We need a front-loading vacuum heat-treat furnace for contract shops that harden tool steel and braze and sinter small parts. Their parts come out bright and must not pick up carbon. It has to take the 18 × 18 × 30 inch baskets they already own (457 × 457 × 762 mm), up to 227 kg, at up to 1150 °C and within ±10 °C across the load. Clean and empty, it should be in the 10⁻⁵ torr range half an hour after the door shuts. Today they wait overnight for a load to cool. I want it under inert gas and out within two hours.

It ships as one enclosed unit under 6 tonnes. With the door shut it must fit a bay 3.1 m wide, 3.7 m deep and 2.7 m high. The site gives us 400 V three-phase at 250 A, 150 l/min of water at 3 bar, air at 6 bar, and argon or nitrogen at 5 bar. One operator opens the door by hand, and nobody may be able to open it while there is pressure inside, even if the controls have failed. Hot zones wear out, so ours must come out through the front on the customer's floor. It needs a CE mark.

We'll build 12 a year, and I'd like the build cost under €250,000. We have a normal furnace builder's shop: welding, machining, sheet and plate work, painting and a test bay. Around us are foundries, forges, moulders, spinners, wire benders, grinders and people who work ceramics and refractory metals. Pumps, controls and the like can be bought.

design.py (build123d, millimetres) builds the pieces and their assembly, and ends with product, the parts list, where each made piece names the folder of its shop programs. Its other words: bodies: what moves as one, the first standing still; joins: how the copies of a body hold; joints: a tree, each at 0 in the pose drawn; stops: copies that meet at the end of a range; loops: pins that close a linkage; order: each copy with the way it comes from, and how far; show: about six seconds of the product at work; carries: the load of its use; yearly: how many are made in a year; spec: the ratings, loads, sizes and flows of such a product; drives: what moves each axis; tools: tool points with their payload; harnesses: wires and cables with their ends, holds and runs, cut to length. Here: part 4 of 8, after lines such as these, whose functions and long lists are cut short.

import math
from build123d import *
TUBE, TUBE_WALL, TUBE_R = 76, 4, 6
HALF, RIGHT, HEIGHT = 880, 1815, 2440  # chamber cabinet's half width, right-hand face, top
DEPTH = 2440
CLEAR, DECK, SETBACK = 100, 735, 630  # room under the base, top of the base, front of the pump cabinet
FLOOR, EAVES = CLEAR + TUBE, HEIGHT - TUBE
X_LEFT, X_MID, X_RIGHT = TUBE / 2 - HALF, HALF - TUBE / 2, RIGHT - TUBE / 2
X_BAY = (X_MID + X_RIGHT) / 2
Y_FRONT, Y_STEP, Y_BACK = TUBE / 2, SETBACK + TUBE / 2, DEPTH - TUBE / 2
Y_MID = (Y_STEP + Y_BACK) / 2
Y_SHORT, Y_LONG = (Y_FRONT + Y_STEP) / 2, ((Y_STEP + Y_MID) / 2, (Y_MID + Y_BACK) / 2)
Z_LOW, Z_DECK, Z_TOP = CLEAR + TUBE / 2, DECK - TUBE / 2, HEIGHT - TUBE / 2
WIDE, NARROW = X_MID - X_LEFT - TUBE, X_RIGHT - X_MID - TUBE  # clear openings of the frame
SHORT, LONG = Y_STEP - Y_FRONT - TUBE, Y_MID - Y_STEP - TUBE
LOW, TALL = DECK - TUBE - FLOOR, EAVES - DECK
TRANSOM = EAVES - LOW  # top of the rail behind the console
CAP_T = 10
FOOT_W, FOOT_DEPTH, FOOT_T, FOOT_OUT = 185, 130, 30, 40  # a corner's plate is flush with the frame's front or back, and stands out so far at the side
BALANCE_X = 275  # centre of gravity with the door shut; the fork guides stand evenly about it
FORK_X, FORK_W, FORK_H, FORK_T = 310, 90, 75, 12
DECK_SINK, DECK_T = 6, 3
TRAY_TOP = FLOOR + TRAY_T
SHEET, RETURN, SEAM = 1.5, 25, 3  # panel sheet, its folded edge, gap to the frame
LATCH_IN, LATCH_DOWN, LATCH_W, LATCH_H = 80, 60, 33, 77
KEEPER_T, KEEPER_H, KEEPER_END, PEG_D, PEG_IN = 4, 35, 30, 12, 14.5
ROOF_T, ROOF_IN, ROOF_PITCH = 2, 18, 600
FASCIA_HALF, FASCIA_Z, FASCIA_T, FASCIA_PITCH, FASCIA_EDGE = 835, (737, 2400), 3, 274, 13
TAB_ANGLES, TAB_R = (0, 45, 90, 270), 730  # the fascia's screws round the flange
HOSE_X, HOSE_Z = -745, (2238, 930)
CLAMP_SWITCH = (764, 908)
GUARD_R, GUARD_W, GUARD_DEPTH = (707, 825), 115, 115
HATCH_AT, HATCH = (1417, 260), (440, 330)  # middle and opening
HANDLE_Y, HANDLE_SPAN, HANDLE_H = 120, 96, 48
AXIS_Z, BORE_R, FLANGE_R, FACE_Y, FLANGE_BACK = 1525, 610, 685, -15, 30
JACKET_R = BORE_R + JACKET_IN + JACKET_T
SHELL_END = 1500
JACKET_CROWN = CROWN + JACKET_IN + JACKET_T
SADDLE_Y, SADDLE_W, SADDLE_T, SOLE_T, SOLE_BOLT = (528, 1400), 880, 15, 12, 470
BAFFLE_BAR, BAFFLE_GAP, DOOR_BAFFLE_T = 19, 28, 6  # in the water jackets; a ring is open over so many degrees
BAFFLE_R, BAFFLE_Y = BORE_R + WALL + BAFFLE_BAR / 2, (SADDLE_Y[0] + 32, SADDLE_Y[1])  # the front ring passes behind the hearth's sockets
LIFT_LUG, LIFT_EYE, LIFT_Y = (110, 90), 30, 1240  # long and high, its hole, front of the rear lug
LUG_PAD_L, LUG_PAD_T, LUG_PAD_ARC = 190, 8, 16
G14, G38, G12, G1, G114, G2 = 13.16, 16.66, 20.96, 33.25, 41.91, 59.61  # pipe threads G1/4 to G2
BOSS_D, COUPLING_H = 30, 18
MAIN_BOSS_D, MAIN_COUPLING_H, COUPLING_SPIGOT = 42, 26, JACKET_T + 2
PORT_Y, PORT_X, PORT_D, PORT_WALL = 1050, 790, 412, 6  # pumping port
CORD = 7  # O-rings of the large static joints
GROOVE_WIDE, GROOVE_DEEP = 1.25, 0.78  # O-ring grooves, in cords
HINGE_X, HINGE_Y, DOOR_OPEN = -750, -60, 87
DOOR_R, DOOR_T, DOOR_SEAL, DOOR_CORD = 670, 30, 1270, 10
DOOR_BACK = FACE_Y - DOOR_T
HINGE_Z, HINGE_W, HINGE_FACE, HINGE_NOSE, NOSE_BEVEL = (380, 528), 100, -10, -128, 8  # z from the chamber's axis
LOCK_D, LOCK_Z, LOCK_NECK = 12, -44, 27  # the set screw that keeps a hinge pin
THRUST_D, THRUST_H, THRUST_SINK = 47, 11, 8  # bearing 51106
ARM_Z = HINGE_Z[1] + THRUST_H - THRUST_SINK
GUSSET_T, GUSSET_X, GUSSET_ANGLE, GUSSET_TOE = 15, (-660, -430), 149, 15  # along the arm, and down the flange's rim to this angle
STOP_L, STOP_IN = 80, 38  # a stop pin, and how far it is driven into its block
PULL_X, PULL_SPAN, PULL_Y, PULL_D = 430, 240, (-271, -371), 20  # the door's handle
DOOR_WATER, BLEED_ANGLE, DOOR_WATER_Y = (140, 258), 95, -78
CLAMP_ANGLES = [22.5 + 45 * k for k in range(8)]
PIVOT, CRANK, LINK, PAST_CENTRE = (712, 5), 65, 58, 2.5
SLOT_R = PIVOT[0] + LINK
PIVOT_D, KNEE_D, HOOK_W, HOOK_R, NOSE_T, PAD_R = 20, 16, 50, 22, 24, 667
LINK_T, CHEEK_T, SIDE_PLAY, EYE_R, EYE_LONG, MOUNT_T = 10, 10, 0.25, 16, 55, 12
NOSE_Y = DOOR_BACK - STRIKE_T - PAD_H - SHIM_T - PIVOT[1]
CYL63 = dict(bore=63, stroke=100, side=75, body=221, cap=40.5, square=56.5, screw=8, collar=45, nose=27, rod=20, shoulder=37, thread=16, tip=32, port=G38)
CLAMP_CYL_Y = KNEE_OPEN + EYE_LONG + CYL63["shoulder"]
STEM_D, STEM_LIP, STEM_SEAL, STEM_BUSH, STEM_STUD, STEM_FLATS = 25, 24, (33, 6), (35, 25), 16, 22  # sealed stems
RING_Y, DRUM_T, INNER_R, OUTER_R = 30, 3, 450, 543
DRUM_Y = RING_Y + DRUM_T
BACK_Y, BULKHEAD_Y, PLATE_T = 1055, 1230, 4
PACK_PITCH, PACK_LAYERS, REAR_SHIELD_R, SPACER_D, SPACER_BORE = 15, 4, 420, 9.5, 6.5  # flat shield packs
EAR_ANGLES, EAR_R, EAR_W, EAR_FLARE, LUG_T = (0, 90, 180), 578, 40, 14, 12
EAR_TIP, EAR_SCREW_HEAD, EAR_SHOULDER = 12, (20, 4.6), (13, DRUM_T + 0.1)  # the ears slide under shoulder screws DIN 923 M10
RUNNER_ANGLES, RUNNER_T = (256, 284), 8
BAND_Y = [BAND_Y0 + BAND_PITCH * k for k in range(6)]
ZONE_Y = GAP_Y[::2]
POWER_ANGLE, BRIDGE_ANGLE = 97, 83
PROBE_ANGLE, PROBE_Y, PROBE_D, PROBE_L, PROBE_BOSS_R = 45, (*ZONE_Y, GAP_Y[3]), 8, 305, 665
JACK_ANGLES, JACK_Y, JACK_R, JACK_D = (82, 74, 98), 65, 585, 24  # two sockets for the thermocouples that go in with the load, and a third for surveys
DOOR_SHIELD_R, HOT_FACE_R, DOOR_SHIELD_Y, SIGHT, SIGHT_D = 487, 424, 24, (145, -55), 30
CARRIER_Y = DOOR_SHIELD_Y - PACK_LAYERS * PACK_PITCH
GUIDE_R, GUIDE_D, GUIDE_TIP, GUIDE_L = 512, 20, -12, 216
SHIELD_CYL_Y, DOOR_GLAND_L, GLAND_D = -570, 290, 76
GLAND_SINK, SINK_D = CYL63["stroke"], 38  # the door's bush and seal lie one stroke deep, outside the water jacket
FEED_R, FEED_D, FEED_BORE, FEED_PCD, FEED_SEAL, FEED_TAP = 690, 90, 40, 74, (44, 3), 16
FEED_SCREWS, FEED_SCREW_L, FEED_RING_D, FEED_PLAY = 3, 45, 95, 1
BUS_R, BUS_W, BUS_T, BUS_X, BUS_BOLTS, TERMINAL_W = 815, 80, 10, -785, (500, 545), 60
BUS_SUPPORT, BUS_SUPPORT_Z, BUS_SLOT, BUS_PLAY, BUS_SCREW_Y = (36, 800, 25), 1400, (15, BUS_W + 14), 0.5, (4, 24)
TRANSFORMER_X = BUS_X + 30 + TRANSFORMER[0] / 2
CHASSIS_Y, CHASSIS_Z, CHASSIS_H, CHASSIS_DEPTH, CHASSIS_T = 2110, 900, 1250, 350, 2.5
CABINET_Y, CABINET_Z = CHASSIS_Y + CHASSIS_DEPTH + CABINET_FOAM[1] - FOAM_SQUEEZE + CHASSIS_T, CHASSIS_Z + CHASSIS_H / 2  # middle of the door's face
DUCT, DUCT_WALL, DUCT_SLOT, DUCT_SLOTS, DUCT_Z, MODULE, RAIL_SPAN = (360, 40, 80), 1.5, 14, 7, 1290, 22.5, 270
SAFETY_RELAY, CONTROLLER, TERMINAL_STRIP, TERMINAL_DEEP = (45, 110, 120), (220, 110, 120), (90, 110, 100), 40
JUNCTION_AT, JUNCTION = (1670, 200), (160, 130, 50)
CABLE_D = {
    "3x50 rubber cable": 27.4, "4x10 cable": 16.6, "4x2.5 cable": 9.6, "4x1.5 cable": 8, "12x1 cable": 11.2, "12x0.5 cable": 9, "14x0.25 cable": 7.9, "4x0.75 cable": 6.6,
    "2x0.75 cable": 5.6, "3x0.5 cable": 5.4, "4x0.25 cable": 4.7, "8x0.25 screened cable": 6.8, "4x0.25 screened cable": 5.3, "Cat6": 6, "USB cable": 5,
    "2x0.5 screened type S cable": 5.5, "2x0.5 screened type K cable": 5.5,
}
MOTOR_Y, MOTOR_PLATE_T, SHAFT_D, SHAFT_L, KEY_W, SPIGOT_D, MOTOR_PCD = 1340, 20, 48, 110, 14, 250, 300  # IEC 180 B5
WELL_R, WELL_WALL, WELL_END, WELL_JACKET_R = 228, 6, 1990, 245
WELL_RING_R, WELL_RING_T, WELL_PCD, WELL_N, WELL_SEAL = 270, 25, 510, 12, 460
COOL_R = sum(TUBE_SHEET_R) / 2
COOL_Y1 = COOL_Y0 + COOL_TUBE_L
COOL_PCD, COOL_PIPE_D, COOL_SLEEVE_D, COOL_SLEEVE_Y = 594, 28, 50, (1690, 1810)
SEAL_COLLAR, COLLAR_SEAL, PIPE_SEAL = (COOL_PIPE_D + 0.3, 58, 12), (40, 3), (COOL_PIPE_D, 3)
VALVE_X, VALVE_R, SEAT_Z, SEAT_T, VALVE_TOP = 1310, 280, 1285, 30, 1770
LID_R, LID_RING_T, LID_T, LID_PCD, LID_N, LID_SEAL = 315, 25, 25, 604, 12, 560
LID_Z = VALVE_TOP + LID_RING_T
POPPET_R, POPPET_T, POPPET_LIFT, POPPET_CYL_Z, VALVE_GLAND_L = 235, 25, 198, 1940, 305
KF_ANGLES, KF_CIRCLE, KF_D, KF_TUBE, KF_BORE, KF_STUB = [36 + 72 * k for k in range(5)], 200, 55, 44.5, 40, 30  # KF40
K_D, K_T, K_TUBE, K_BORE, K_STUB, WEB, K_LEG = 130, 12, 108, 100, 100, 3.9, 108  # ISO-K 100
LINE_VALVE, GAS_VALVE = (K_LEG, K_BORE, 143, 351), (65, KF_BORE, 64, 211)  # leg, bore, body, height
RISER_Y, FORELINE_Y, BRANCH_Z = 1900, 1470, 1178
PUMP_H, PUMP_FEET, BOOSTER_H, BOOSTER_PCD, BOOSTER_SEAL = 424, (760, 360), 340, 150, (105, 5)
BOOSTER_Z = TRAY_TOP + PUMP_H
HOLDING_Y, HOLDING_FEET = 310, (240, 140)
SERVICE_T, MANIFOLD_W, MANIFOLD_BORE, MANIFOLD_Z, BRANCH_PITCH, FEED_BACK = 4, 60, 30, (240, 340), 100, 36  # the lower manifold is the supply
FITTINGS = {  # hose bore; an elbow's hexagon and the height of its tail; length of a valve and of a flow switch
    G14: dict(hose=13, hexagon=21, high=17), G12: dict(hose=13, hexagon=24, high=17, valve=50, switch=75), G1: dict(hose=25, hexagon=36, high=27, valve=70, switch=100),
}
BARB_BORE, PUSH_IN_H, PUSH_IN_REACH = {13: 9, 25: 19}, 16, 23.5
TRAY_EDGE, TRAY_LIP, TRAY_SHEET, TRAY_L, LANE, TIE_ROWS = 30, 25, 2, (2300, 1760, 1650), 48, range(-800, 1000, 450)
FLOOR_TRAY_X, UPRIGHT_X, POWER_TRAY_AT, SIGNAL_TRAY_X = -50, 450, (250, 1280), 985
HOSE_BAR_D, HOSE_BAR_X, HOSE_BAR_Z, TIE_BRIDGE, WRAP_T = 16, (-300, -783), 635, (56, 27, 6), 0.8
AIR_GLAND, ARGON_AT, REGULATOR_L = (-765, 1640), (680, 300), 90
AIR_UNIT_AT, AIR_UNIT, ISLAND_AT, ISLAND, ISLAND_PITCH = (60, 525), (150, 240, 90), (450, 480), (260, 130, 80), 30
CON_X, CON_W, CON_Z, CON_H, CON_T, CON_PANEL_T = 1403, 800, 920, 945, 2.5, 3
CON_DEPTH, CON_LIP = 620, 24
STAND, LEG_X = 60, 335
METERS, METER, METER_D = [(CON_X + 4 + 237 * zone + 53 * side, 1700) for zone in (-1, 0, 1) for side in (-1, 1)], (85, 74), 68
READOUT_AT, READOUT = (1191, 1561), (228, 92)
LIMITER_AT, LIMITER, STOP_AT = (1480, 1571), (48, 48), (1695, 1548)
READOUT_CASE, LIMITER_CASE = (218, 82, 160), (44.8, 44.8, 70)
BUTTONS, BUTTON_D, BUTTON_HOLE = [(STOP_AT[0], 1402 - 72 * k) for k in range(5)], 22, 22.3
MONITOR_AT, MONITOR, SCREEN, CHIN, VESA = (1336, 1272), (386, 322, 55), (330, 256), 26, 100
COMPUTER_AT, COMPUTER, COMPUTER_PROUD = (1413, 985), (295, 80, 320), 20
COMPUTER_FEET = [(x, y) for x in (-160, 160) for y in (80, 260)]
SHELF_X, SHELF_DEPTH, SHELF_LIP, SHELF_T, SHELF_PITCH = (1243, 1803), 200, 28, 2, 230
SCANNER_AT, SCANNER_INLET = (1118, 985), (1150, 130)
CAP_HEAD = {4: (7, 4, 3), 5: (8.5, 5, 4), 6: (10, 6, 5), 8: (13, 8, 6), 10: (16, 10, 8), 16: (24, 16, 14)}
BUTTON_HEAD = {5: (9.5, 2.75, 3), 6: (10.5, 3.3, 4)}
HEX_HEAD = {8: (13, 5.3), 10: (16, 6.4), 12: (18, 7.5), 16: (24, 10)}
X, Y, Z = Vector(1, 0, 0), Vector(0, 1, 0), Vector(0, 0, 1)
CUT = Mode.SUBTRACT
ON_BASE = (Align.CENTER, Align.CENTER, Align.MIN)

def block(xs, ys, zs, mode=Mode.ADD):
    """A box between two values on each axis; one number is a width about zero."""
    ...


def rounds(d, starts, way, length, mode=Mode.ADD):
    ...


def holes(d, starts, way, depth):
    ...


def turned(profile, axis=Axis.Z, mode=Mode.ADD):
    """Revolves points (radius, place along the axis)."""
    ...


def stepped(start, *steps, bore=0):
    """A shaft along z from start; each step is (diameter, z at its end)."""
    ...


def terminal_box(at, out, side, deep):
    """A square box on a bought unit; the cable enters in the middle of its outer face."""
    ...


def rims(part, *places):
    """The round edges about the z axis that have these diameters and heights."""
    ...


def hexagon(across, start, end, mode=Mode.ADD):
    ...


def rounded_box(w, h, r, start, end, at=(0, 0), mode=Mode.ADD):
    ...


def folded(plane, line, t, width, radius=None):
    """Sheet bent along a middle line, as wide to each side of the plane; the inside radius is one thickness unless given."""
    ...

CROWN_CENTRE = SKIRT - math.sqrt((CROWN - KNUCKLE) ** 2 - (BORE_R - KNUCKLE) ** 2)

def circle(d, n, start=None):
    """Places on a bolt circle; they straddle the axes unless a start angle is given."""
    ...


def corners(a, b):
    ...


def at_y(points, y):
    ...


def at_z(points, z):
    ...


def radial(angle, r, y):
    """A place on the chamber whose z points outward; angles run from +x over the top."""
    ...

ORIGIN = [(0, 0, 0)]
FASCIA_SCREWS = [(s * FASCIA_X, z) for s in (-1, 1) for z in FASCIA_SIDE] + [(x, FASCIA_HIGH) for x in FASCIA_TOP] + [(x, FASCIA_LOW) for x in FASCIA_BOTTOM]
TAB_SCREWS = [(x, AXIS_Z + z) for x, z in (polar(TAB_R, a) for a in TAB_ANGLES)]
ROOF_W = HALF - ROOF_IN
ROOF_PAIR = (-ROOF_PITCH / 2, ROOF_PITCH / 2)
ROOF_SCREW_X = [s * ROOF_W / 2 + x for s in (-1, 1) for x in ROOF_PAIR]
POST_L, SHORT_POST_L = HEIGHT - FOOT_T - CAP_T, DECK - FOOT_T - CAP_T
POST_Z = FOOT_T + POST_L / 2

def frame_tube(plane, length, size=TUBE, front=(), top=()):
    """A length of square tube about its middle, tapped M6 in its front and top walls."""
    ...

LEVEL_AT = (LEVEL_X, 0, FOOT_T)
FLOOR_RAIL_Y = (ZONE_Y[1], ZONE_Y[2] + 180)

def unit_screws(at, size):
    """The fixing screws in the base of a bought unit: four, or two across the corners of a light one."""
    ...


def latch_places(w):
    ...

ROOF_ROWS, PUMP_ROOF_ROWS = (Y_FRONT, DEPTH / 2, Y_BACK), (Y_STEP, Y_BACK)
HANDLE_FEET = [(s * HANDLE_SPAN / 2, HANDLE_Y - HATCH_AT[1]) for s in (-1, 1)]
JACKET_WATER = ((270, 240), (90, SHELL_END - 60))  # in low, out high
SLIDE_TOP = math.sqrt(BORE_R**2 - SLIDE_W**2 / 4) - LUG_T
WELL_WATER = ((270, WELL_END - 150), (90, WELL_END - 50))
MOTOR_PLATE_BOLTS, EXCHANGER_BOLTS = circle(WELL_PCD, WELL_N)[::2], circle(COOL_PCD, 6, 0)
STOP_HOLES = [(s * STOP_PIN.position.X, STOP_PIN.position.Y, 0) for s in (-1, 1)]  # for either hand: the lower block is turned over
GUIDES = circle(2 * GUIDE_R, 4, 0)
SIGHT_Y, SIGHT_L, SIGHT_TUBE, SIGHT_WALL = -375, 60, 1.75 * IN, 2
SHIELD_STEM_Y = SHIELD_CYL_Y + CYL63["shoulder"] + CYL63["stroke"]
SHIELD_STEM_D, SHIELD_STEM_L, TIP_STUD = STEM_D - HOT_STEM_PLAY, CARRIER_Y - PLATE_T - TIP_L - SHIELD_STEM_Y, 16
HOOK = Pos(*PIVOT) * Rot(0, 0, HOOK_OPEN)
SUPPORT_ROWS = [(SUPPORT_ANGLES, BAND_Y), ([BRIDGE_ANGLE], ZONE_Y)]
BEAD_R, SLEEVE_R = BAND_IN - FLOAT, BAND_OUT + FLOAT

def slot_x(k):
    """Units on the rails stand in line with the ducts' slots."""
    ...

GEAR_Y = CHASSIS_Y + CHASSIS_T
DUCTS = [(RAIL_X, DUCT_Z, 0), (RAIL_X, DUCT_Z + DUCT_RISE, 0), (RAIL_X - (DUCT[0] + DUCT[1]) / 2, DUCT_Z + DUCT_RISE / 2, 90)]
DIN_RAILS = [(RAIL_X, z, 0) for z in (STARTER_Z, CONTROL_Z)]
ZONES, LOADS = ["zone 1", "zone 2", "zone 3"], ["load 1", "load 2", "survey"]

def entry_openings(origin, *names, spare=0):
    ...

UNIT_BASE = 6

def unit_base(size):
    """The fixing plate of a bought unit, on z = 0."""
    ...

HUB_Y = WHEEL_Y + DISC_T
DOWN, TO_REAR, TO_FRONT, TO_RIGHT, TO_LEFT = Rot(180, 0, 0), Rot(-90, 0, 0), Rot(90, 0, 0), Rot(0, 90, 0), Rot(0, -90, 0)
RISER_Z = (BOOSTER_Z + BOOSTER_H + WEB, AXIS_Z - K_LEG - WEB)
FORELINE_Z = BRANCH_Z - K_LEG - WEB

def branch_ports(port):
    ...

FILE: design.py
def elbow_root(port):
    return FITTINGS[port]["hexagon"] / 2 + 3, 0, FITTINGS[port]["high"]


def elbow_body(port):
    """Stands on z = 0; its tail points along x."""
    size, (root, _, high) = FITTINGS[port], elbow_root(port)
    hexagon(size["hexagon"], 0, 7)
    stepped(0, (size["hose"] + 7, high + size["hose"] / 2 + 3))
    rounds(size["hose"] + 1, [(0, 0, high)], X, root + 1.5 * size["hose"])
    holes(size["hose"] - 3, [(0, 0, high + size["hose"] / 2)], -Z, 3 * high)
    holes(BARB_BORE[size["hose"]], [(0, 0, high)], X, root + 2 * size["hose"])


def hose_elbow(port):
    with BuildPart() as elbow:
        stepped(-12, (port, 0))
        elbow_body(port)
    return elbow.part


def make_pipe_elbow():
    with BuildPart() as elbow:
        hexagon(41, -22, 0)
        elbow_body(G1)
        holes(COOL_PIPE_D, ORIGIN, -Z, 22)
    return elbow.part


def in_line(port, length):
    hose = FITTINGS[port]["hose"]
    hexagon(round(1.3 * port), 0, length)
    stepped(-12, (port, 0), (hose + 1, length + 1.5 * hose))
    holes(BARB_BORE[hose], [(0, 0, -12)], Z, 2 * length)


def water_valve(port):
    length = FITTINGS[port]["valve"]
    with BuildPart() as valve:
        rounds(10, [(0, 0, length / 2)], X, port + 7)
        block((port + 7, port + 11), 16, (length / 2 - 10, 1.7 * length))  # lever
        rounds(round(1.2 * port), [(0, 0, length / 2)], Y, port + 6)  # the strainer's pocket and cap
        block(0.6 * port, (0, port + 14), (length / 2 - 0.3 * port, length / 2 + 0.3 * port))
        in_line(port, length)
    return valve.part


def flow_switch(port):
    with BuildPart() as switch:
        block((0, port + 21), 22, (18, 58))
        in_line(port, FITTINGS[port]["switch"])
    return switch.part


def push_in(port, *sides):
    """A swivel elbow or tee for tube 8."""
    with BuildPart() as fitting:
        stepped(-8, (port, 0), (16, PUSH_IN_H + 9))
        hexagon(round(port + 3), 0, 6)
        for s in sides:
            rounds(14, [(0, 0, PUSH_IN_H)], s * X, PUSH_IN_REACH)
        for s in sides:
            holes(5, [(0, 0, PUSH_IN_H)], s * X, PUSH_IN_REACH)
        holes(7, [(0, 0, -8)], Z, PUSH_IN_H + 12)
    return fitting.part


def grommet(bore, sheet):
    with BuildPart() as sleeve:
        stepped(-sheet - 2, (26, -sheet), (BUTTON_HOLE, 0), (26, 2), bore=bore)
    return sleeve.part


def make_argon_regulator():
    with BuildPart() as unit:
        hexagon(41, 0, REGULATOR_L)
        stepped(-12, (G1, 0))
        rounds(56, [(0, 30, REGULATOR_L / 2)], -Y, 70)  # body
        rounds(78, [(0, -40, REGULATOR_L / 2)], -Y, 14)  # diaphragm
        rounds(40, [(0, -54, REGULATOR_L / 2)], -Y, 65)  # spring bonnet
        rounds(40, [(0, 0, REGULATOR_L / 2)], -X, 55)  # gauge
        holes(25, [(0, 0, -12)], Z, 2 * REGULATOR_L)
        holes(G1, [(0, 0, REGULATOR_L)], -Z, 18)  # inlet G1
    return unit.part


def make_grommet():
    return grommet(18, FASCIA_T)


def make_cord_bush():
    return grommet(CABLE_D["USB cable"], CON_T)


AIR_OUTLET, ISLAND_INLET = ((AIR_UNIT[0] / 2 + 15, 35, 45), X), ((-ISLAND[0] / 2 - 15, 0, 18), -X)
AIR_SWITCH = (36, 35, AIR_UNIT[2] + 15), Z


def make_air_unit():
    with BuildPart() as unit:
        unit_base(AIR_UNIT)
        block(AIR_UNIT[0] - 10, (10, 60), (0, AIR_UNIT[2] - 15))
        rounds(52, [(s * 36, 10, 45) for s in (-1, 1)], -Y, 105)  # bowls
        rounds(40, [(-36, 60, 45)], Y, 40)  # regulator
        rounds(42, [(-36, 35, 0)], Z, AIR_UNIT[2])  # gauge
        terminal_box(*AIR_SWITCH, 30, 30)  # pressure switch
        rounds(20, AIR_OUTLET[:1], -X, 20)
        stepped(0, (30, 18))
        holes(G12, ORIGIN, Z, 15)  # inlet G1/2, through the wall
    return unit.part


def island_port(valve, side):
    return (ISLAND_PITCH * (valve - 3.5), 35 - 22 * side, 45), Z


def make_valve_island():
    with BuildPart() as unit:
        unit_base(ISLAND)
        block(ISLAND[0], ISLAND[1] - 32, (0, 30))
        with Locations((0, -22)):
            with GridLocations(ISLAND_PITCH, 0, 8, 1):
                Box(ISLAND_PITCH - 3, 46, ISLAND[2], align=ON_BASE)
        rounds(15, [island_port(valve, side)[0] for valve in range(8) for side in (0, 1)], -Z, 15)
        rounds(20, ISLAND_INLET[:1], X, 15)
    return unit.part


# ======== Console: about the middle of its lower front edge

CON_EDGE = 15
CON_SIDE_Z = [CON_EDGE + k * (CON_H - 2 * CON_EDGE) / 4 for k in range(5)]
CON_CAP_X = [k * (CON_W - 2 * CON_EDGE) / 4 for k in (-1, 0, 1)]
CON_SCREWS = [(s * (CON_W / 2 - CON_EDGE), z) for s in (-1, 1) for z in CON_SIDE_Z] + [(x, z) for x in CON_CAP_X for z in (CON_EDGE, CON_H - CON_EDGE)]
STAND_Y = (STAND / 2, CON_DEPTH - STAND / 2)
STAND_SCREW_X = (-250, 250)
SHELF_MID = sum(SHELF_X) / 2
SHELF_SCREW_X = (-SHELF_PITCH, 0, SHELF_PITCH)
LEG_L, BAR_SCREWS = CON_Z - STAND - DECK, [(SHELF_MID - CON_X + x, 0) for x in SHELF_SCREW_X]
SIDE_SCREWS, CAP_SCREWS = [(CON_EDGE, z - CON_H / 2) for z in CON_SIDE_Z], [(x, CON_EDGE) for x in CON_CAP_X]
FLOOR_SCREWS = [(COMPUTER_AT[0] - CON_X + x, y) for x, y in COMPUTER_FEET] + [(x - CON_X, y) for x, y in unit_screws(JUNCTION_AT, JUNCTION)]


def on_console(at):
    return at[0] - CON_X, at[1] - CON_Z


def make_stand_leg():
    return frame_tube(Plane.XY, LEG_L, STAND)


def make_stand_bar():
    return frame_tube(Plane.YZ, CON_W, STAND, front=BAR_SCREWS, top=STAND_SCREW_X)


def make_stand_tie():
    return frame_tube(Plane.XZ, CON_DEPTH - 2 * STAND, STAND)


def console_channel(plane, length):
    m = CON_T / 2
    folded(plane, [(m, CON_LIP), (m, m), (CON_DEPTH - m, m), (CON_DEPTH - m, CON_LIP)], CON_T, length)


def make_console_side():
    with BuildPart() as side:
        console_channel(Plane.YX, CON_H)
        holes(5, at_y(SIDE_SCREWS, 0), Y, CON_T)
    return side.part


def console_cap():
    console_channel(Plane.YZ, CON_W - 2 * CON_LIP)
    block(CON_W - 2 * CON_T, (2.5 * CON_T, CON_DEPTH - 2.5 * CON_T), (0, CON_T))
    holes(5, at_y(CAP_SCREWS, 0), Y, CON_T)


def make_console_top():
    with BuildPart() as top:
        console_cap()
    return top.part


def make_console_floor():
    with BuildPart() as floor:
        console_cap()
        holes(7, [(x, y, 0) for x in STAND_SCREW_X for y in STAND_Y], Z, CON_T)
        holes(5, at_z(FLOOR_SCREWS, 0), Z, CON_T)
        holes(BUTTON_HOLE, [(SCANNER_INLET[0] - CON_X, SCANNER_INLET[1], 0)], Z, CON_T)
    return floor.part


def make_console_back():
    with BuildPart() as back:
        block(CON_W - 20, (0, CON_T), (10, CON_H - 10))
        entry_openings(Pos(CON_X, CON_DEPTH, CON_Z), "Console entry")
    return back.part


def make_console_panel():
    with BuildPart() as front:
        with BuildSketch(Plane.XZ):
            RectangleRounded(CON_W, CON_H, 3, align=(Align.CENTER, Align.MIN))
            with Locations(*CON_SCREWS):
                Circle(3, mode=CUT)
            with Locations(*map(on_console, METERS)):
                Circle(METER_D / 2 + 0.5, mode=CUT)
            with Locations(*map(on_console, (*BUTTONS, STOP_AT, SCANNER_AT))):
                Circle(BUTTON_HOLE / 2, mode=CUT)  # holes for 22 mm devices
            with Locations(on_console(READOUT_AT)):
                Rectangle(READOUT_CASE[0] + 0.5, READOUT_CASE[1] + 0.5, mode=CUT)
            with Locations(on_console(LIMITER_AT)):
                Rectangle(LIMITER_CASE[0] + 0.5, LIMITER_CASE[1] + 0.5, mode=CUT)  # cut-out for a 48 mm meter
            with Locations(on_console(COMPUTER_AT)):
                Rectangle(COMPUTER[0] + 1, COMPUTER[1] + 1, mode=CUT)
            with Locations(on_console(MONITOR_AT)):
                Circle(25, mode=CUT)
                with GridLocations(VESA, VESA, 2, 2):
                    Circle(2.25, mode=CUT)  # VESA 100
        extrude(amount=CON_PANEL_T)
    return front.part


def make_shelf():
    m, w = SHELF_T / 2, SHELF_X[1] - SHELF_X[0]
    with BuildPart() as shelf:
        folded(Plane.YZ, [(-m, 10 - STAND), (-m, -m), (m - SHELF_DEPTH, -m), (m - SHELF_DEPTH, -SHELF_LIP)], SHELF_T, w)
        chamfer(shelf.edges().filter_by(Axis.Y).filter_by_position(Axis.Z, -SHELF_LIP - 0.1, -SHELF_LIP + 0.1), 18)
        holes(7, [(x, 0, -STAND / 2) for x in SHELF_SCREW_X], -Y, SHELF_T)
    return shelf.part


# Panel devices: the panel's face is z = 0, and y is up.

MOVEMENT = (36, [(0, 9, 2)], -Z, 20)  # a meter's movement, behind its dial
METER_STUDS = [(s * 15, 0, -40) for s in (-1, 1)]
METER_FRONT, DIAL_FOOT, DIAL_FACE, DIAL_RIM = 14, 26 - METER[1] / 2, 10, 2
NEEDLE_AT, NEEDLE_L, NEEDLE_SWING = (0, -25, DIAL_FACE), 50, 80


def make_meter():
    with BuildPart() as meter:
        stepped(-40, (METER_D, 0))
        rounds(4, METER_STUDS, -Z, 12)
        block(METER[0], METER[1], (0, 2))
        block(METER[0], (-METER[1] / 2, DIAL_FOOT), (0, METER_FRONT))
        holes(6, at_z([NEEDLE_AT[:2]], METER_FRONT), -Z, 1)  # zero screw
        with Locations(Pos(*NEEDLE_AT) * Rot(0, 0, NEEDLE_SWING / 2)):
            block(1, (0, NEEDLE_L), (1.5, 2.5))  # the needle, at rest
        holes(*MOVEMENT)
    return meter.part


def make_meter_dial():
    with BuildPart() as dial:
        block(METER[0], (DIAL_FOOT, METER[1] / 2), (2, METER_FRONT))
        block(METER[0] - 2 * DIAL_RIM, (DIAL_FOOT, METER[1] / 2 - DIAL_RIM), (DIAL_FACE, METER_FRONT), CUT)
        rounds(*MOVEMENT)
        with Locations(NEEDLE_AT):
            with PolarLocations(NEEDLE_L, 11, 90 - NEEDLE_SWING / 2, NEEDLE_SWING, endpoint=True):
                Box(6, 0.8, 0.6, mode=CUT)
    return dial.part


def instrument(w, h, case, window, at):
    with BuildPart() as unit:
        rounded_box(w, h, 2, 0, 8)
        block(case[0], case[1], (-case[2], 0))
        rounded_box(*window, 1, 7, 8, at, CUT)
        with Locations((0, -0.33 * h, 8)):
            with GridLocations(w / 5, 0, 4, 1):
                Box(w / 8, h / 8, 2)  # keys
    return unit.part


def window(size, at, z):
    with BuildPart() as pane:
        rounded_box(*size, 1, z - 1, z, at)
    return pane.part


READOUT_WINDOW, LIMITER_WINDOW = ((170, 36), (-6, 14)), ((36, 20), (0, 8))


def make_vacuum_readout():
    return instrument(*READOUT, READOUT_CASE, *READOUT_WINDOW)


def make_limit_controller():
    return instrument(*LIMITER, LIMITER_CASE, *LIMITER_WINDOW)


def fixing_clip(case):
    """The ratchet frame that is pushed over an instrument's case, up to the panel's back."""
    with BuildPart() as clip:
        rounded_box(case[0] + 10, case[1] + 10, 3, -CON_PANEL_T - 15, -CON_PANEL_T)
        block(case[0], case[1], (-case[2], 0), CUT)
    return clip.part


def ring_nut(d):
    with BuildPart() as nut:
        stepped(0, (d + 8, 6), bore=d)
        holes(2.5, at_z(circle(d + 8, 12), 0), Z, 6)
    return nut.part


def panel_device(*steps):
    stepped(-45, (BUTTON_D, 0), (29, 5), *steps)
    holes(5.5, at_z(corners(9, 9), -45), Z, 6)  # screw terminals


def make_emergency_stop():
    with BuildPart() as button:
        panel_device((22, 18), (40, 32))
        fillet(button.edges().group_by(Axis.Z)[-1], 7)
    return button.part


def make_lamp():
    with BuildPart() as lamp:
        panel_device((26, 14))
        fillet(lamp.edges().group_by(Axis.Z)[-1], 5)
    return lamp.part


def make_push_button():
    with BuildPart() as button:
        panel_device((28, 11), (22, 14))
    return button.part


def make_selector():
    with BuildPart() as switch:
        panel_device((24, 12))
        rounded_box(6, 24, 2, 12, 28)
    return switch.part


SCREEN_Z = (MONITOR[2] - 7, MONITOR[2] - 4)


def make_monitor():
    w, h, deep = MONITOR
    with BuildPart() as monitor:
        with BuildSketch(Plane.XY.offset(20)) as outline:
            with BuildLine():
                Polyline((-w / 2, -h / 2), (-w / 2, h / 2), (w / 2, h / 2), (w / 2, -h / 2))
                ThreePointArc((w / 2, -h / 2), (0, -h / 2 - CHIN), (-w / 2, -h / 2))
            make_face()
            fillet(outline.vertices(), 10)
        extrude(amount=deep - 20, dir=Z)
        fillet(monitor.edges().group_by(Axis.Z)[-1], 4)
        rounded_box(w - 80, h - 70, 20, 0, 20)
        rounded_box(*SCREEN, 1, SCREEN_Z[1], deep, mode=CUT)
        block(SCREEN[0] + 13, SCREEN[1] + 13, SCREEN_Z, CUT)
        holes(4, at_z(corners(VESA, VESA), 0), Z, 10)
    return monitor.part


def make_screen():
    with BuildPart() as glass:
        block(SCREEN[0] + 10, SCREEN[1] + 10, SCREEN_Z)  # its edge lies behind the bezel
    return glass.part


def make_computer():
    w, h, deep = COMPUTER
    floor = CON_Z + CON_T - COMPUTER_AT[1]
    with BuildPart() as computer:
        block(w, (-COMPUTER_PROUD, deep - COMPUTER_PROUD), h)
        for y in sorted({y for _, y in COMPUTER_FEET}):
            block(w, (y - 15, y + 15), (floor, 0))
            block(w + 50, (y - 15, y + 15), (floor, floor + UNIT_BASE))
        holes(5.5, at_z(COMPUTER_FEET, floor), Z, UNIT_BASE)
        block((-135, -5), (-COMPUTER_PROUD, 1.5 - COMPUTER_PROUD), (8, 26), CUT)  # disc drive
        block((90, 106), (-COMPUTER_PROUD, 6 - COMPUTER_PROUD), 26, CUT)  # sockets
        rounds(24, [(32, -COMPUTER_PROUD, 0)], -Y, 2)
    return computer.part


def make_keyboard():
    with BuildPart() as keyboard:
        with BuildSketch(Plane.YZ):
            Polygon((-72, 0), (72, 0), (72, 32), (-72, 14), align=None)
        extrude(amount=192, both=True)
        with Locations(Location((0, 0, 23), (7, 0, 0))):
            with GridLocations(22, 24, 16, 5):
                Box(18, 19, 12)
    return keyboard.part


def make_mouse():
    with BuildPart() as mouse:
        rounded_box(70, 110, 34, 0, 30)
        fillet(mouse.edges().group_by(Axis.Z)[-1], 26)
    return mouse.part


def make_scanner_holder():
    with BuildPart() as holder:
        stepped(-20, (BUTTON_D, 0), (52, 14), (24, 30))
    return holder.part


def make_scanner():
    with BuildPart() as scanner:
        rounded_box(56, 70, 20, 14, 74, (0, -12))
        fillet(scanner.edges().group_by(Axis.Z)[-1], 12)
        rounds(36, [(0, -30, 46)], -Y, 130)
        rounds(16, [(0, -160, 46)], -Y, 30)
        holes(24, [(0, 0, 14)], Z, 16)
    return scanner.part


# ======== Standard parts


def bush(bore, d, length):
    with BuildPart() as sleeve:
        stepped(0, (d, length), bore=bore)
    return sleeve.part


def make_ring_screw():
    (across, high), (shoulder, long) = EAR_SCREW_HEAD, EAR_SHOULDER
    with BuildPart() as screw:  # DIN 923
        stepped(-long - LUG_T - 1.5, (10, -long), (shoulder, 0), (across, high))
        block(2.5, across, (high / 2, high), CUT)
    return screw.part


def o_ring(bore, cord):
    with BuildPart() as seal:
        Torus((bore + cord) / 2, cord / 2)
    return seal.part


def cap_screw(d, length):
    across, high, key = CAP_HEAD[d]
    with BuildPart() as screw:
        stepped(-length, (d, 0), (across, high))
        hexagon(key, 0.45 * high, high, CUT)
    return screw.part


def button_screw(d, length):
    across, high, key = BUTTON_HEAD[d]
    with BuildPart() as screw:
        turned([(0, -length), (d / 2, -length), (d / 2, 0), (across / 2, 0), (across / 2, 0.15 * high), (0.45 * across, 0.4 * high), (0.25 * across, high), (0, high)])
        hexagon(key, 0.4 * high, high, CUT)
    return screw.part


def hex_bolt(d, length):
    with BuildPart() as bolt:
        stepped(-length, (d, 0))
        hexagon(HEX_HEAD[d][0], 0, HEX_HEAD[d][1])
    return bolt.part


def set_screw(d, length):
    with BuildPart() as screw:
        stepped(-length, (d, 0))
        chamfer(rims(screw, (d, -length)), 0.15 * d)
        hexagon(d / 2, -0.65 * d, 0, CUT)
    return screw.part


def make_feed_screw():
    across, high = HEX_HEAD[8]
    with BuildPart() as bolt:  # its spring washer DIN 6908 is pressed flat
        stepped(2 - FEED_SCREW_L, (8, 0), (18, 2))
        hexagon(across, 2, 2 + high)
    return bolt.part


def hex_nut(d, across, high):
    with BuildPart() as nut:
        hexagon(across, 0, high)
        holes(d, ORIGIN, Z, high)
    return nut.part


# ======== Where the copies stand

AXIS = Pos(0, 0, AXIS_Z)
HINGE = AXIS * Pos(HINGE_X, HINGE_Y)
SWING = HINGE * Rot(0, 0, -DOOR_OPEN)
DOOR = SWING * Pos(-HINGE_X, -HINGE_Y)
OVER = Rot(0, 180, 0)
KNUCKLES = [HINGE * turn * Pos(0, 0, HINGE_Z[1]) for turn in (Pos(), OVER)]
STOPS = [knuckle * Pos(*at) for knuckle, at in zip(KNUCKLES, STOP_HOLES[::-1])]
CLAMPS = [AXIS * Rot(0, -a, 0) for a in CLAMP_ANGLES]
PIN_SIDES = [Pos() if a % 180 > 90 else DOWN for a in CLAMP_ANGLES]  # the pins go in from the side that hinge and sill leave free
CLAMP_CYLS = [c * Pos(SLOT_R, CLAMP_CYL_Y) * TO_FRONT for c in CLAMPS]
PADS = [c * HOOK * Pos(PAD_R - PIVOT[0], NOSE_Y) * TO_REAR for c in CLAMPS]
SHIELD_CYL = DOOR * Pos(0, SHIELD_CYL_Y) * TO_REAR
VALVE = Pos(VALVE_X, PORT_Y)
POPPET_CYL = VALVE * Pos(0, 0, POPPET_CYL_Z) * OVER
GLAND_ENDS = [SHIELD_CYL * Pos(0, 0, DOOR_GLAND_L - GLAND_SINK), POPPET_CYL * Pos(0, 0, VALVE_GLAND_L)]
PORT = AXIS * Pos(PORT_X, PORT_Y) * TO_RIGHT
FEEDS = [AXIS * radial(POWER_ANGLE, FEED_R, y) for y in BAND_Y]
ON_BUS_POST = Pos(TUBE - HALF, ZONE_Y[1], BUS_SUPPORT_Z)
SUPPORTS = [AXIS * radial(a, 0, y) for angles, ys in SUPPORT_ROWS for y in ys for a in angles]
BRIDGES = [AXIS * radial(BRIDGE_ANGLE, BEAD_R, y) for y in ZONE_Y]
TAILS = [AXIS * radial(POWER_ANGLE, 0, y) for y in BAND_Y]
SLOT_ROWS = [AXIS * radial(a, OUTER_R, 0) for a in (POWER_ANGLE, PROBE_ANGLE)]
PROBES = [AXIS * radial(PROBE_ANGLE, PROBE_BOSS_R, y) for y in PROBE_Y]
JACKS = [AXIS * radial(a, PROBE_BOSS_R, JACK_Y) for a in JACK_ANGLES]
MOTOR = AXIS * Pos(0, MOTOR_Y) * TO_FRONT
WHEEL = AXIS * Pos(0, HUB_Y) * TO_REAR
COUPLINGS = [
    *(AXIS * radial(a, WELL_JACKET_R, y) for a, y in WELL_WATER),
    *(DOOR * radial(a, JACKET_R, DOOR_WATER_Y) for a in (*DOOR_WATER, BLEED_ANGLE)),
]
KF_PORTS = [VALVE * Pos(0, 0, LID_Z + LID_T + KF_STUB) * Rot(0, 0, a) * Pos(KF_CIRCLE, 0) for a in KF_ANGLES]
KF_PORTS.append(DOOR * Pos(SIGHT[0], SIGHT_Y - KF_STUB, SIGHT[1]) * TO_FRONT)
K_JOINTS = [
    Pos(VALVE_X, RISER_Y, BOOSTER_Z + BOOSTER_H),
    Pos(VALVE_X, RISER_Y, RISER_Z[1]),
    Pos(VALVE_X, RISER_Y - K_LEG, AXIS_Z) * TO_FRONT,
    Pos(VALVE_X, FORELINE_Y + K_LEG + WEB, BRANCH_Z) * TO_FRONT,
    Pos(VALVE_X, FORELINE_Y, FORELINE_Z),
]
SERVICE_Y = DEPTH - TUBE_R - SERVICE_T
MAIN_COUPLINGS = [*(AXIS * radial(a, JACKET_R, y) for a, y in JACKET_WATER), Pos(ARGON_AT[0], SERVICE_Y, ARGON_AT[1]) * TO_FRONT]
MANIFOLDS = [Pos(0, SERVICE_Y, z) for z in MANIFOLD_Z]
CONSOLE = Pos(CON_X, 0, CON_Z)
SUNK = GROOVE_DEEP - 0.5  # an O-ring's middle lies so many cords inside its groove


def lifted(places, z):
    return [place * Pos(0, 0, z) for place in places]


def spread(place, points, z=0, turn=Pos()):
    return [place * Pos(u, v, z) * turn for u, v in points]


def facing(turn, points, y, place=Pos()):
    return [place * Pos(x, y, z) * turn for x, z in points]


def on_panel(*points):
    return facing(TO_FRONT, points, -CON_PANEL_T)


def on_rail(z, *slots):
    return facing(TO_REAR, [(slot_x(k), z) for k in slots], GEAR_Y)


def cylinder_screws(place, c):
    return spread(place, corners(c["square"], c["square"]), MOUNT_T)


def air_ports(place, c):
    """At the rod's end, and at the cap's."""
    return [place * Pos(0, c["side"] / 2, z) * TO_REAR for z in (-c["cap"] / 2, c["cap"] / 2 - c["body"])]


def on_manifold(k, port):
    return [MANIFOLDS[k] * Pos(*at) * TO_FRONT for at in branch_ports(port)]


def swivelled(places, *turns):
    return [place * Rot(0, 0, turn) for place, turn in zip(places, turns)]


LEVELS, ROWS = (Z_LOW, Z_DECK, Z_TOP), (X_LEFT, X_MID, X_RIGHT)
TALL_POST = (TUBE, TUBE, POST_L)
MEMBERS = {  # size, and the middle of each copy
    "Left front post": (TALL_POST, [(X_LEFT, Y_FRONT, POST_Z)]),
    "Right front post": (TALL_POST, [(X_MID, Y_FRONT, POST_Z)]),
    "Short post": ((TUBE, TUBE, SHORT_POST_L), [(X_RIGHT, Y_FRONT, FOOT_T + SHORT_POST_L / 2)]),
    "Bus post": (TALL_POST, [(X_LEFT, Y_STEP, POST_Z)]),
    "Post": (TALL_POST, [(x, y, POST_Z) for y in (Y_STEP, Y_MID, Y_BACK) for x in ROWS][1:]),
    "Short side rail": ((TUBE, SHORT, TUBE), [(x, Y_SHORT, z) for x in ROWS for z in LEVELS][:-1]),
    "Long side rail": ((TUBE, LONG, TUBE), [(x, y, z) for y in Y_LONG for x in ROWS for z in LEVELS]),
    "Wide rail": ((WIDE, TUBE, TUBE), [(0, y, z) for y in (Y_FRONT, Y_BACK) for z in LEVELS[:2]] + [(0, y, Z_LOW) for y in FLOOR_RAIL_Y]),
    "Saddle rail": ((WIDE, TUBE, TUBE), [(0, y, Z_DECK) for y in SADDLE_Y]),
    "Lintel": ((WIDE, TUBE, TUBE), [(0, Y_FRONT, Z_TOP)]),
    "Wide roof rail": ((WIDE, TUBE, TUBE), [(0, y, Z_TOP) for y in ROOF_ROWS[1:]]),
    "Narrow rail": ((NARROW, TUBE, TUBE), [(X_BAY, y, z) for y in (Y_FRONT, Y_BACK) for z in LEVELS[:2]] + [(X_BAY, Y_STEP - TUBE, Z_DECK), (X_BAY, Y_STEP, TRANSOM - TUBE / 2)]),
    "Narrow roof rail": ((NARROW, TUBE, TUBE), [(X_BAY, y, Z_TOP) for y in PUMP_ROOF_ROWS]),
}
CORNER_POSTS = [(x, y) for x in (X_LEFT, X_RIGHT) for y in (Y_FRONT, Y_BACK)]
FEET = [Pos(x, y) * Rot(0, 0, turn) * Pos(FOOT_W / 2 - FOOT_OUT, 0) for y in (FOOT_DEPTH / 2, DEPTH - FOOT_DEPTH / 2) for x, turn in ((-HALF, 0), (RIGHT, 180))]
UPRIGHTS = [(x, y, z + MEMBERS[name][0][2] / 2 + CAP_T) for name in list(MEMBERS)[:5] for x, y, z in MEMBERS[name][1]]


def opening(x, y, z, turn):
    return Pos(x, y, z) * Rot(0, 0, turn)


def side_openings(ys, z):
    return [opening(x, y, z, turn) for x, turn in ((-HALF, -90), (RIGHT, 90)) for y in ys]


PANELS = {  # the opening, and the middle of its lower edge for each copy
    "Wide base panel": (WIDE, LOW, [opening(0, 0, FLOOR, 0)]),
    "Narrow panel": (NARROW, LOW, [opening(X_BAY, 0, FLOOR, 0), opening(X_BAY, SETBACK, TRANSOM, 0), opening(X_BAY, DEPTH, FLOOR, 180)]),
    "Short base panel": (SHORT, LOW, side_openings([Y_SHORT], FLOOR)),
    "Long base panel": (LONG, LOW, side_openings(Y_LONG, FLOOR)),
    "Short tall panel": (SHORT, TALL, [opening(-HALF, Y_SHORT, DECK, -90), opening(HALF, Y_SHORT, DECK, 90)]),
    "Long tall panel": (LONG, TALL, side_openings(Y_LONG, DECK)),
    "Rear panel": (WIDE / 2, TALL, [opening(s * WIDE / 4, DEPTH, DECK, 180) for s in (-1, 1)]),
}
LATCHES = [(f"{name}-{k}", place * Pos(x, 0), h) for name, (w, h, places) in PANELS.items() for k, place in enumerate(places, 1) for x in latch_places(w)]
KEEPERS = {
    name: [place * Pos(0, RETURN, h) for w, h, places in PANELS.values() if w == width for place in places]
    for name, width in (("Wide keeper", WIDE), ("Narrow keeper", NARROW), ("Short keeper", SHORT), ("Long keeper", LONG))
}
KEEPERS["Wide keeper"].append(opening(0, DEPTH - RETURN, EAVES, 180))  # the rear panels share one
ON_FASCIA = [*((HOSE_X, z) for z in HOSE_Z), CLAMP_SWITCH]
PIPED_CYLS = [c * Rot(0, 0, 90) for c in CLAMP_CYLS]  # their ports look at the chamber
AIR_RING = [(1 - k) % len(CLAMPS) for k in range(len(CLAMPS))]  # the clamps in the order in which the air reaches them
RING_PORTS = [port for k in AIR_RING for port in air_ports(PIPED_CYLS[k], CYL63)]
BUS_NUT_SEATS = lifted(FEEDS, BUS_R + BUS_T - FEED_R)
BUS_BOLT_SEATS = [Pos(BUS_X - BUS_T, y, z) * TO_LEFT for y in BAND_Y for z in BUS_BOLTS]
GAS_VALVES = lifted(KF_PORTS[1:3], WEB)
TIE_BRIDGES = {
    "valve air": Pos(X_MID, Y_MID + TUBE / 2, 2100) * TO_REAR,
    "diffusion pump": Pos(HALF - TUBE, Y_MID, 400) * TO_LEFT * Rot(0, 0, -90),
    "roughing pumps": Pos(X_MID, 2200, FLOOR),
    "holding pump": Pos(1100, Y_STEP - TUBE, DECK - TUBE) * DOWN * Rot(0, 0, -90),
    "heater cables": Pos(X_MID, 2260, DECK - TUBE) * DOWN * Rot(0, 0, 180),
    "pump cables": Pos(X_MID, 1900, DECK - TUBE) * DOWN * Rot(0, 0, 90),
    **{name: Pos(HALF, y, 290) * TO_RIGHT * Rot(0, 0, -90) for name, y in (("middle post", Y_MID), ("front post", Y_STEP))},
    **{name: Pos(HALF - TUBE, Y_STEP, z) * TO_LEFT * Rot(0, 0, 180) for name, z in (("switch high", 1900), ("switch low", 1150))},
    "signals": Pos(X_MID, GEAR_Y + TERMINAL_DEEP, EAVES) * DOWN * Rot(0, 0, 180),
    "transom": Pos(1160, Y_STEP + TUBE / 2, TRANSOM - TUBE / 2) * TO_REAR * Rot(0, 0, 90),
    "door": DOOR * Pos(0, DOOR_BACK - CROWN_CENTRE) * Rot(0, 0, -22) * TO_FRONT * Pos(0, 0, JACKET_CROWN),
}
BOX_SIDES = [X_BAY + s * (NARROW / 2 - CHASSIS_T) for s in (-1, 1)]
EARTH_STUDS = [  # in pairs: on what is bonded, and on the frame or the switchgear's box
    Pos(-200, SADDLE_Y[1] + SADDLE_T / 2, 790) * TO_REAR, Pos(-420, SADDLE_Y[1] + TUBE / 2, Z_DECK) * TO_REAR,
    Pos(1680, CABINET_Y - CHASSIS_T, 1780) * TO_FRONT, Pos(BOX_SIDES[1], 2410, 2060) * TO_LEFT,
]
DOOR_LAYERS = [DOOR * Pos(0, CARRIER_Y + PACK_PITCH * k) for k in range(PACK_LAYERS + 1)]
REAR_LAYERS = [AXIS * Pos(0, BACK_Y - PACK_PITCH * k) for k in range(PACK_LAYERS + 1)]

SIDE_HOOPS = {"First shield hoop": "First side shield", "Second shield hoop": "Second side shield", "Third shield hoop": "Third side shield", "Backing shield hoop": "Side backing shield"}
COOL_PIPES = [(0, s * COOL_R) for s in (-1, 1)]
PIPE_GLANDS = facing(TO_REAR, COOL_PIPES, COOL_SLEEVE_Y[1], AXIS)
STARTERS = {"Holding starter": "0.35 to 1.4 A", "Pump starter": "4.5 to 18 A", "Blower starter": "9.5 to 38 A"}
UNDER_GEAR_SCREWS = [UNIT_BASE] * 4 * (2 + len(ZONES)) + [1] * 2 * len(DIN_RAILS) + [DUCT_WALL] * 2 * len(DUCTS)

AT = {
    # Frame and covers
    **{name: [Pos(*middle) for middle in middles] for name, (_, middles) in MEMBERS.items()},
    "Foot plate": FEET,
    "Levelling screw": [foot * Pos(*LEVEL_AT) for foot in FEET],
    "Post pad": [Pos(x, y, 0) for x, y, _ in UPRIGHTS if (x, y) not in CORNER_POSTS],
    "Post cap": [Pos(x, y, top) * OVER for x, y, top in UPRIGHTS],
    "Fork guide": [opening(BALANCE_X + s * FORK_X, DEPTH / 2, CLEAR, 90 - 90 * s) * DOWN for s in (-1, 1)],
    "Sill": [Pos(0, 0, DECK)],
    "Deck": [Pos(X_BAY, 0, DECK - DECK_SINK)],
    "Partition": [Pos(X_BAY, SETBACK + TUBE_R, DECK)],
    "Pump tray": [Pos(VALVE_X, RISER_Y, TRAY_TOP)],
    "Holding tray": [Pos(VALVE_X, HOLDING_Y, TRAY_TOP)],
    "Transformer tray": [Pos(TRANSFORMER_X, 0, TRAY_TOP)],
    "Service plate": [Pos(0, SERVICE_Y)],
    "Switchgear box": [Pos(X_BAY, CHASSIS_Y, CHASSIS_Z)],
    "Upper filler": [Pos(X_BAY, DEPTH - TUBE_R, CHASSIS_Z + CHASSIS_H)],
    "Lower filler": [Pos(X_BAY, DEPTH - TUBE_R, DECK)],
    "Long tray": [opening(FLOOR_TRAY_X, DEPTH / 2, FLOOR, 180), Pos(UPRIGHT_X, DEPTH - TUBE - TRAY_LIP - TRAY_L[0] / 2, EAVES) * DOWN],
    "Upright tray": facing(TO_FRONT, [(s * UPRIGHT_X, (Z_DECK + Z_TOP) / 2) for s in (-1, 1)], DEPTH - TUBE),
    "Cable tray": [Pos(*POWER_TRAY_AT, DECK - TUBE) * DOWN, opening(SIGNAL_TRAY_X, Y_MID, HEIGHT - TRAY_LIP, 180)],
    "Hose bar": [Pos(0, TUBE + HOSE_BAR_D / 2)],
    "Tie bridge": list(TIE_BRIDGES.values())[:-1],
    **{name: places for name, (_, _, places) in PANELS.items()},
    "Latch": [foot * Pos(0, 0, h - LATCH_DOWN) * TO_FRONT for _, foot, h in LATCHES],
    **KEEPERS,
    "Peg": [foot * Pos(0, PEG_IN) for _, foot, _ in LATCHES],
    "Roof": [Pos(s * ROOF_W / 2, 0, HEIGHT) for s in (-1, 1)],
    "Pump roof": [Pos(X_BAY, 0, HEIGHT)],
    "Roof screw": [Pos(x, y, HEIGHT + ROOF_T) for x in ROOF_SCREW_X for y in ROOF_ROWS] + [Pos(X_BAY + x, y, HEIGHT + ROOF_T) for x in ROOF_PAIR for y in PUMP_ROOF_ROWS],
    "Fascia": [Pos()],
    "Fascia screw": facing(TO_FRONT, FASCIA_SCREWS + TAB_SCREWS, -FASCIA_T),
    "Clamp guard": [c * Pos(GUARD_R[0], -FASCIA_T) for c in CLAMPS],
    "Hose bulkhead": facing(TO_FRONT, ON_FASCIA[:2], -FASCIA_T),
    "Grommet": facing(TO_FRONT, [AIR_GLAND], -FASCIA_T),
    "Hatch": [Pos(*HATCH_AT, DECK - DECK_SINK)],
    "Hatch handle": [Pos(HATCH_AT[0], HANDLE_Y, DECK - DECK_SINK + ROOF_T)],
    "Handle screw": spread(Pos(*HATCH_AT), HANDLE_FEET, DECK - DECK_SINK, DOWN),
    # Chamber
    **{name: [AXIS] for name in ("Front flange", "Shell", "Jacket")},
    **{name: [AXIS * Pos(0, SHELL_END)] for name in ("Rear head", "Rear jacket")},
    "Fascia tab": [AXIS * radial(a, 0, 0) for a in TAB_ANGLES],
    "Port tube": [AXIS * Pos(0, PORT_Y)],
    "Port flange": [PORT],
    "Water coupling": COUPLINGS,
    "Main coupling": MAIN_COUPLINGS,
    "Hose elbow": swivelled(lifted(COUPLINGS, COUPLING_H), 0, 180, -90, 0),
    "Main elbow": swivelled([*lifted(MAIN_COUPLINGS, MAIN_COUPLING_H), GAS_VALVES[0] * Pos(GAS_VALVE[0], 0, GAS_VALVE[0]) * TO_RIGHT], 180, 60, 90, 90),
    "Bleed cock": lifted(COUPLINGS[-1:], COUPLING_H),
    "Probe boss": PROBES,
    "Jack boss": JACKS,
    "Load jack": JACKS[:-1],
    "Survey jack": JACKS[-1:],
    "Feed boss": FEEDS,
    **{name: PIPE_GLANDS for name in ("Pipe sleeve", "Seal collar", "Gland nut")},
    "Collar seal": lifted(PIPE_GLANDS, -SUNK * COLLAR_SEAL[1]),
    "Pipe seal": lifted(PIPE_GLANDS, SEAL_COLLAR[2] / 2),
    "Saddle": [AXIS * Pos(0, y) for y in SADDLE_Y],
    "Saddle sole": [Pos(0, y, DECK) for y in SADDLE_Y],
    "Saddle bolt": [Pos(s * SOLE_BOLT, y, DECK + SOLE_T) for y in SADDLE_Y for s in (-1, 1)],
    "Saddle nut": [Pos(s * SOLE_BOLT, y, DECK - TUBE) * DOWN for y in SADDLE_Y for s in (-1, 1)],
    "Jacket baffle": [AXIS * Pos(0, y) * Rot(0, BAFFLE_GAP / 2 - gap_at, 0) for y, gap_at in zip(BAFFLE_Y, (90, 270))],
    "Lifting lug": [AXIS * Pos(0, FLANGE_BACK, JACKET_R), AXIS * Pos(0, LIFT_Y, JACKET_R + LUG_PAD_T)],
    "Lug pad": [AXIS * Pos(0, LIFT_Y + LIFT_LUG[0] / 2) * Rot(0, -90 - LUG_PAD_ARC / 2, 0)],
    "Slide rail": [AXIS * radial(a, SLIDE_TOP, DRUM_Y) for a in RUNNER_ANGLES],
    "Wall lug": [AXIS * radial(a, EAR_R, DRUM_Y) for a in EAR_ANGLES],
    **{name: [AXIS * Pos(0, WELL_END)] for name in ("Motor well", "Well jacket")},
    "Well ring": [AXIS * Pos(0, y) for y in (MOTOR_Y, WELL_END)],
    "Exchanger ring": [AXIS * Pos(0, COOL_Y1)],
    "Well cover": [AXIS * Pos(0, WELL_END + WELL_RING_T)],
    "Well seal": [AXIS * Pos(0, WELL_END + WELL_RING_T + SUNK * CORD) * TO_REAR],
    "Well bolt": facing(TO_FRONT, MOTOR_PLATE_BOLTS, MOTOR_Y - MOTOR_PLATE_T, AXIS) + facing(TO_REAR, circle(WELL_PCD, WELL_N), WELL_END + WELL_RING_T + MOTOR_PLATE_T, AXIS),
    "Motor feedthrough": [AXIS * Pos(0, WELL_END + WELL_RING_T + MOTOR_PLATE_T) * TO_REAR],
    # Hinge and door
    "Hinge plate": [AXIS * Pos(0, (FLANGE_BACK + HINGE_FACE) / 2) * turn for turn in (Pos(), DOWN)],
    "Hinge block": KNUCKLES,
    "Hinge pin": KNUCKLES,
    "Hinge set screw": [k * Pos(LOCK_NECK / 2 + 35, 0, LOCK_Z) * TO_RIGHT for k in KNUCKLES],
    "Stop pin": lifted(STOPS, -STOP_IN),
    "Door buffer": STOPS,
    **{name: lifted(KNUCKLES[:1], -THRUST_SINK) for name in ("Thrust seat", "Thrust washer")},  # the upper block bears the door; the lower arm has end play
    "Upper arm": [SWING * Pos(0, 0, ARM_Z)],
    "Lower arm": [SWING * Pos(0, 0, -ARM_Z)],
    "Arm gusset": [DOOR * Pos(0, DOOR_BACK + GUSSET_T / 2) * turn for turn in (Pos(), DOWN)],
    "Hinge bush": lifted([SWING, SWING * OVER], ARM_Z),
    "Door flange": [DOOR * Pos(0, FACE_Y)],
    "Door seal": [DOOR * Pos(0, FACE_Y - SUNK * DOOR_CORD) * TO_REAR],
    **{name: [DOOR * Pos(0, DOOR_BACK) * Rot(0, 0, 180)] for name in ("Door head", "Door jacket")},
    "Door baffle": [DOOR * Pos(0, DOOR_BACK) * Rot(0, -sum(DOOR_WATER) / 2, 0) * DOWN],
    "Strike": [DOOR * Pos(0, DOOR_BACK) * Rot(0, -a, 0) for a in CLAMP_ANGLES],
    "Door handle": facing(TO_FRONT * Rot(0, 0, 90), [(PULL_X, 0)], PULL_Y[0], DOOR),
    "Door tie bridge": [TIE_BRIDGES["door"]],
    "Sight tube": facing(TO_REAR, [SIGHT], SIGHT_Y, DOOR),
    "Viewport": lifted(KF_PORTS[-1:], WEB),
    "Guide rod": facing(TO_REAR, GUIDES, GUIDE_TIP, DOOR),
    "Guide bush": swivelled(facing(TO_REAR, GUIDES, CARRIER_Y - PLATE_T / 2, DOOR), 90, 0, 90, 0),
    **{name: [SHIELD_CYL] for name in ("Door gland", "Shield cylinder")},
    "Shield cylinder rod": lifted([SHIELD_CYL], CYL63["stroke"]),
    "Shield stem": [DOOR * Pos(0, SHIELD_STEM_Y) * TO_REAR],
    "Stem tip": [DOOR * Pos(0, SHIELD_STEM_Y + SHIELD_STEM_L) * TO_REAR],
    "Stem nut": [DOOR_LAYERS[0] * TO_REAR],
    "Stem seal": lifted(GLAND_ENDS, -STEM_BUSH[1] - STEM_SEAL[1]),
    "Stem bush": lifted(GLAND_ENDS, -STEM_BUSH[1]),
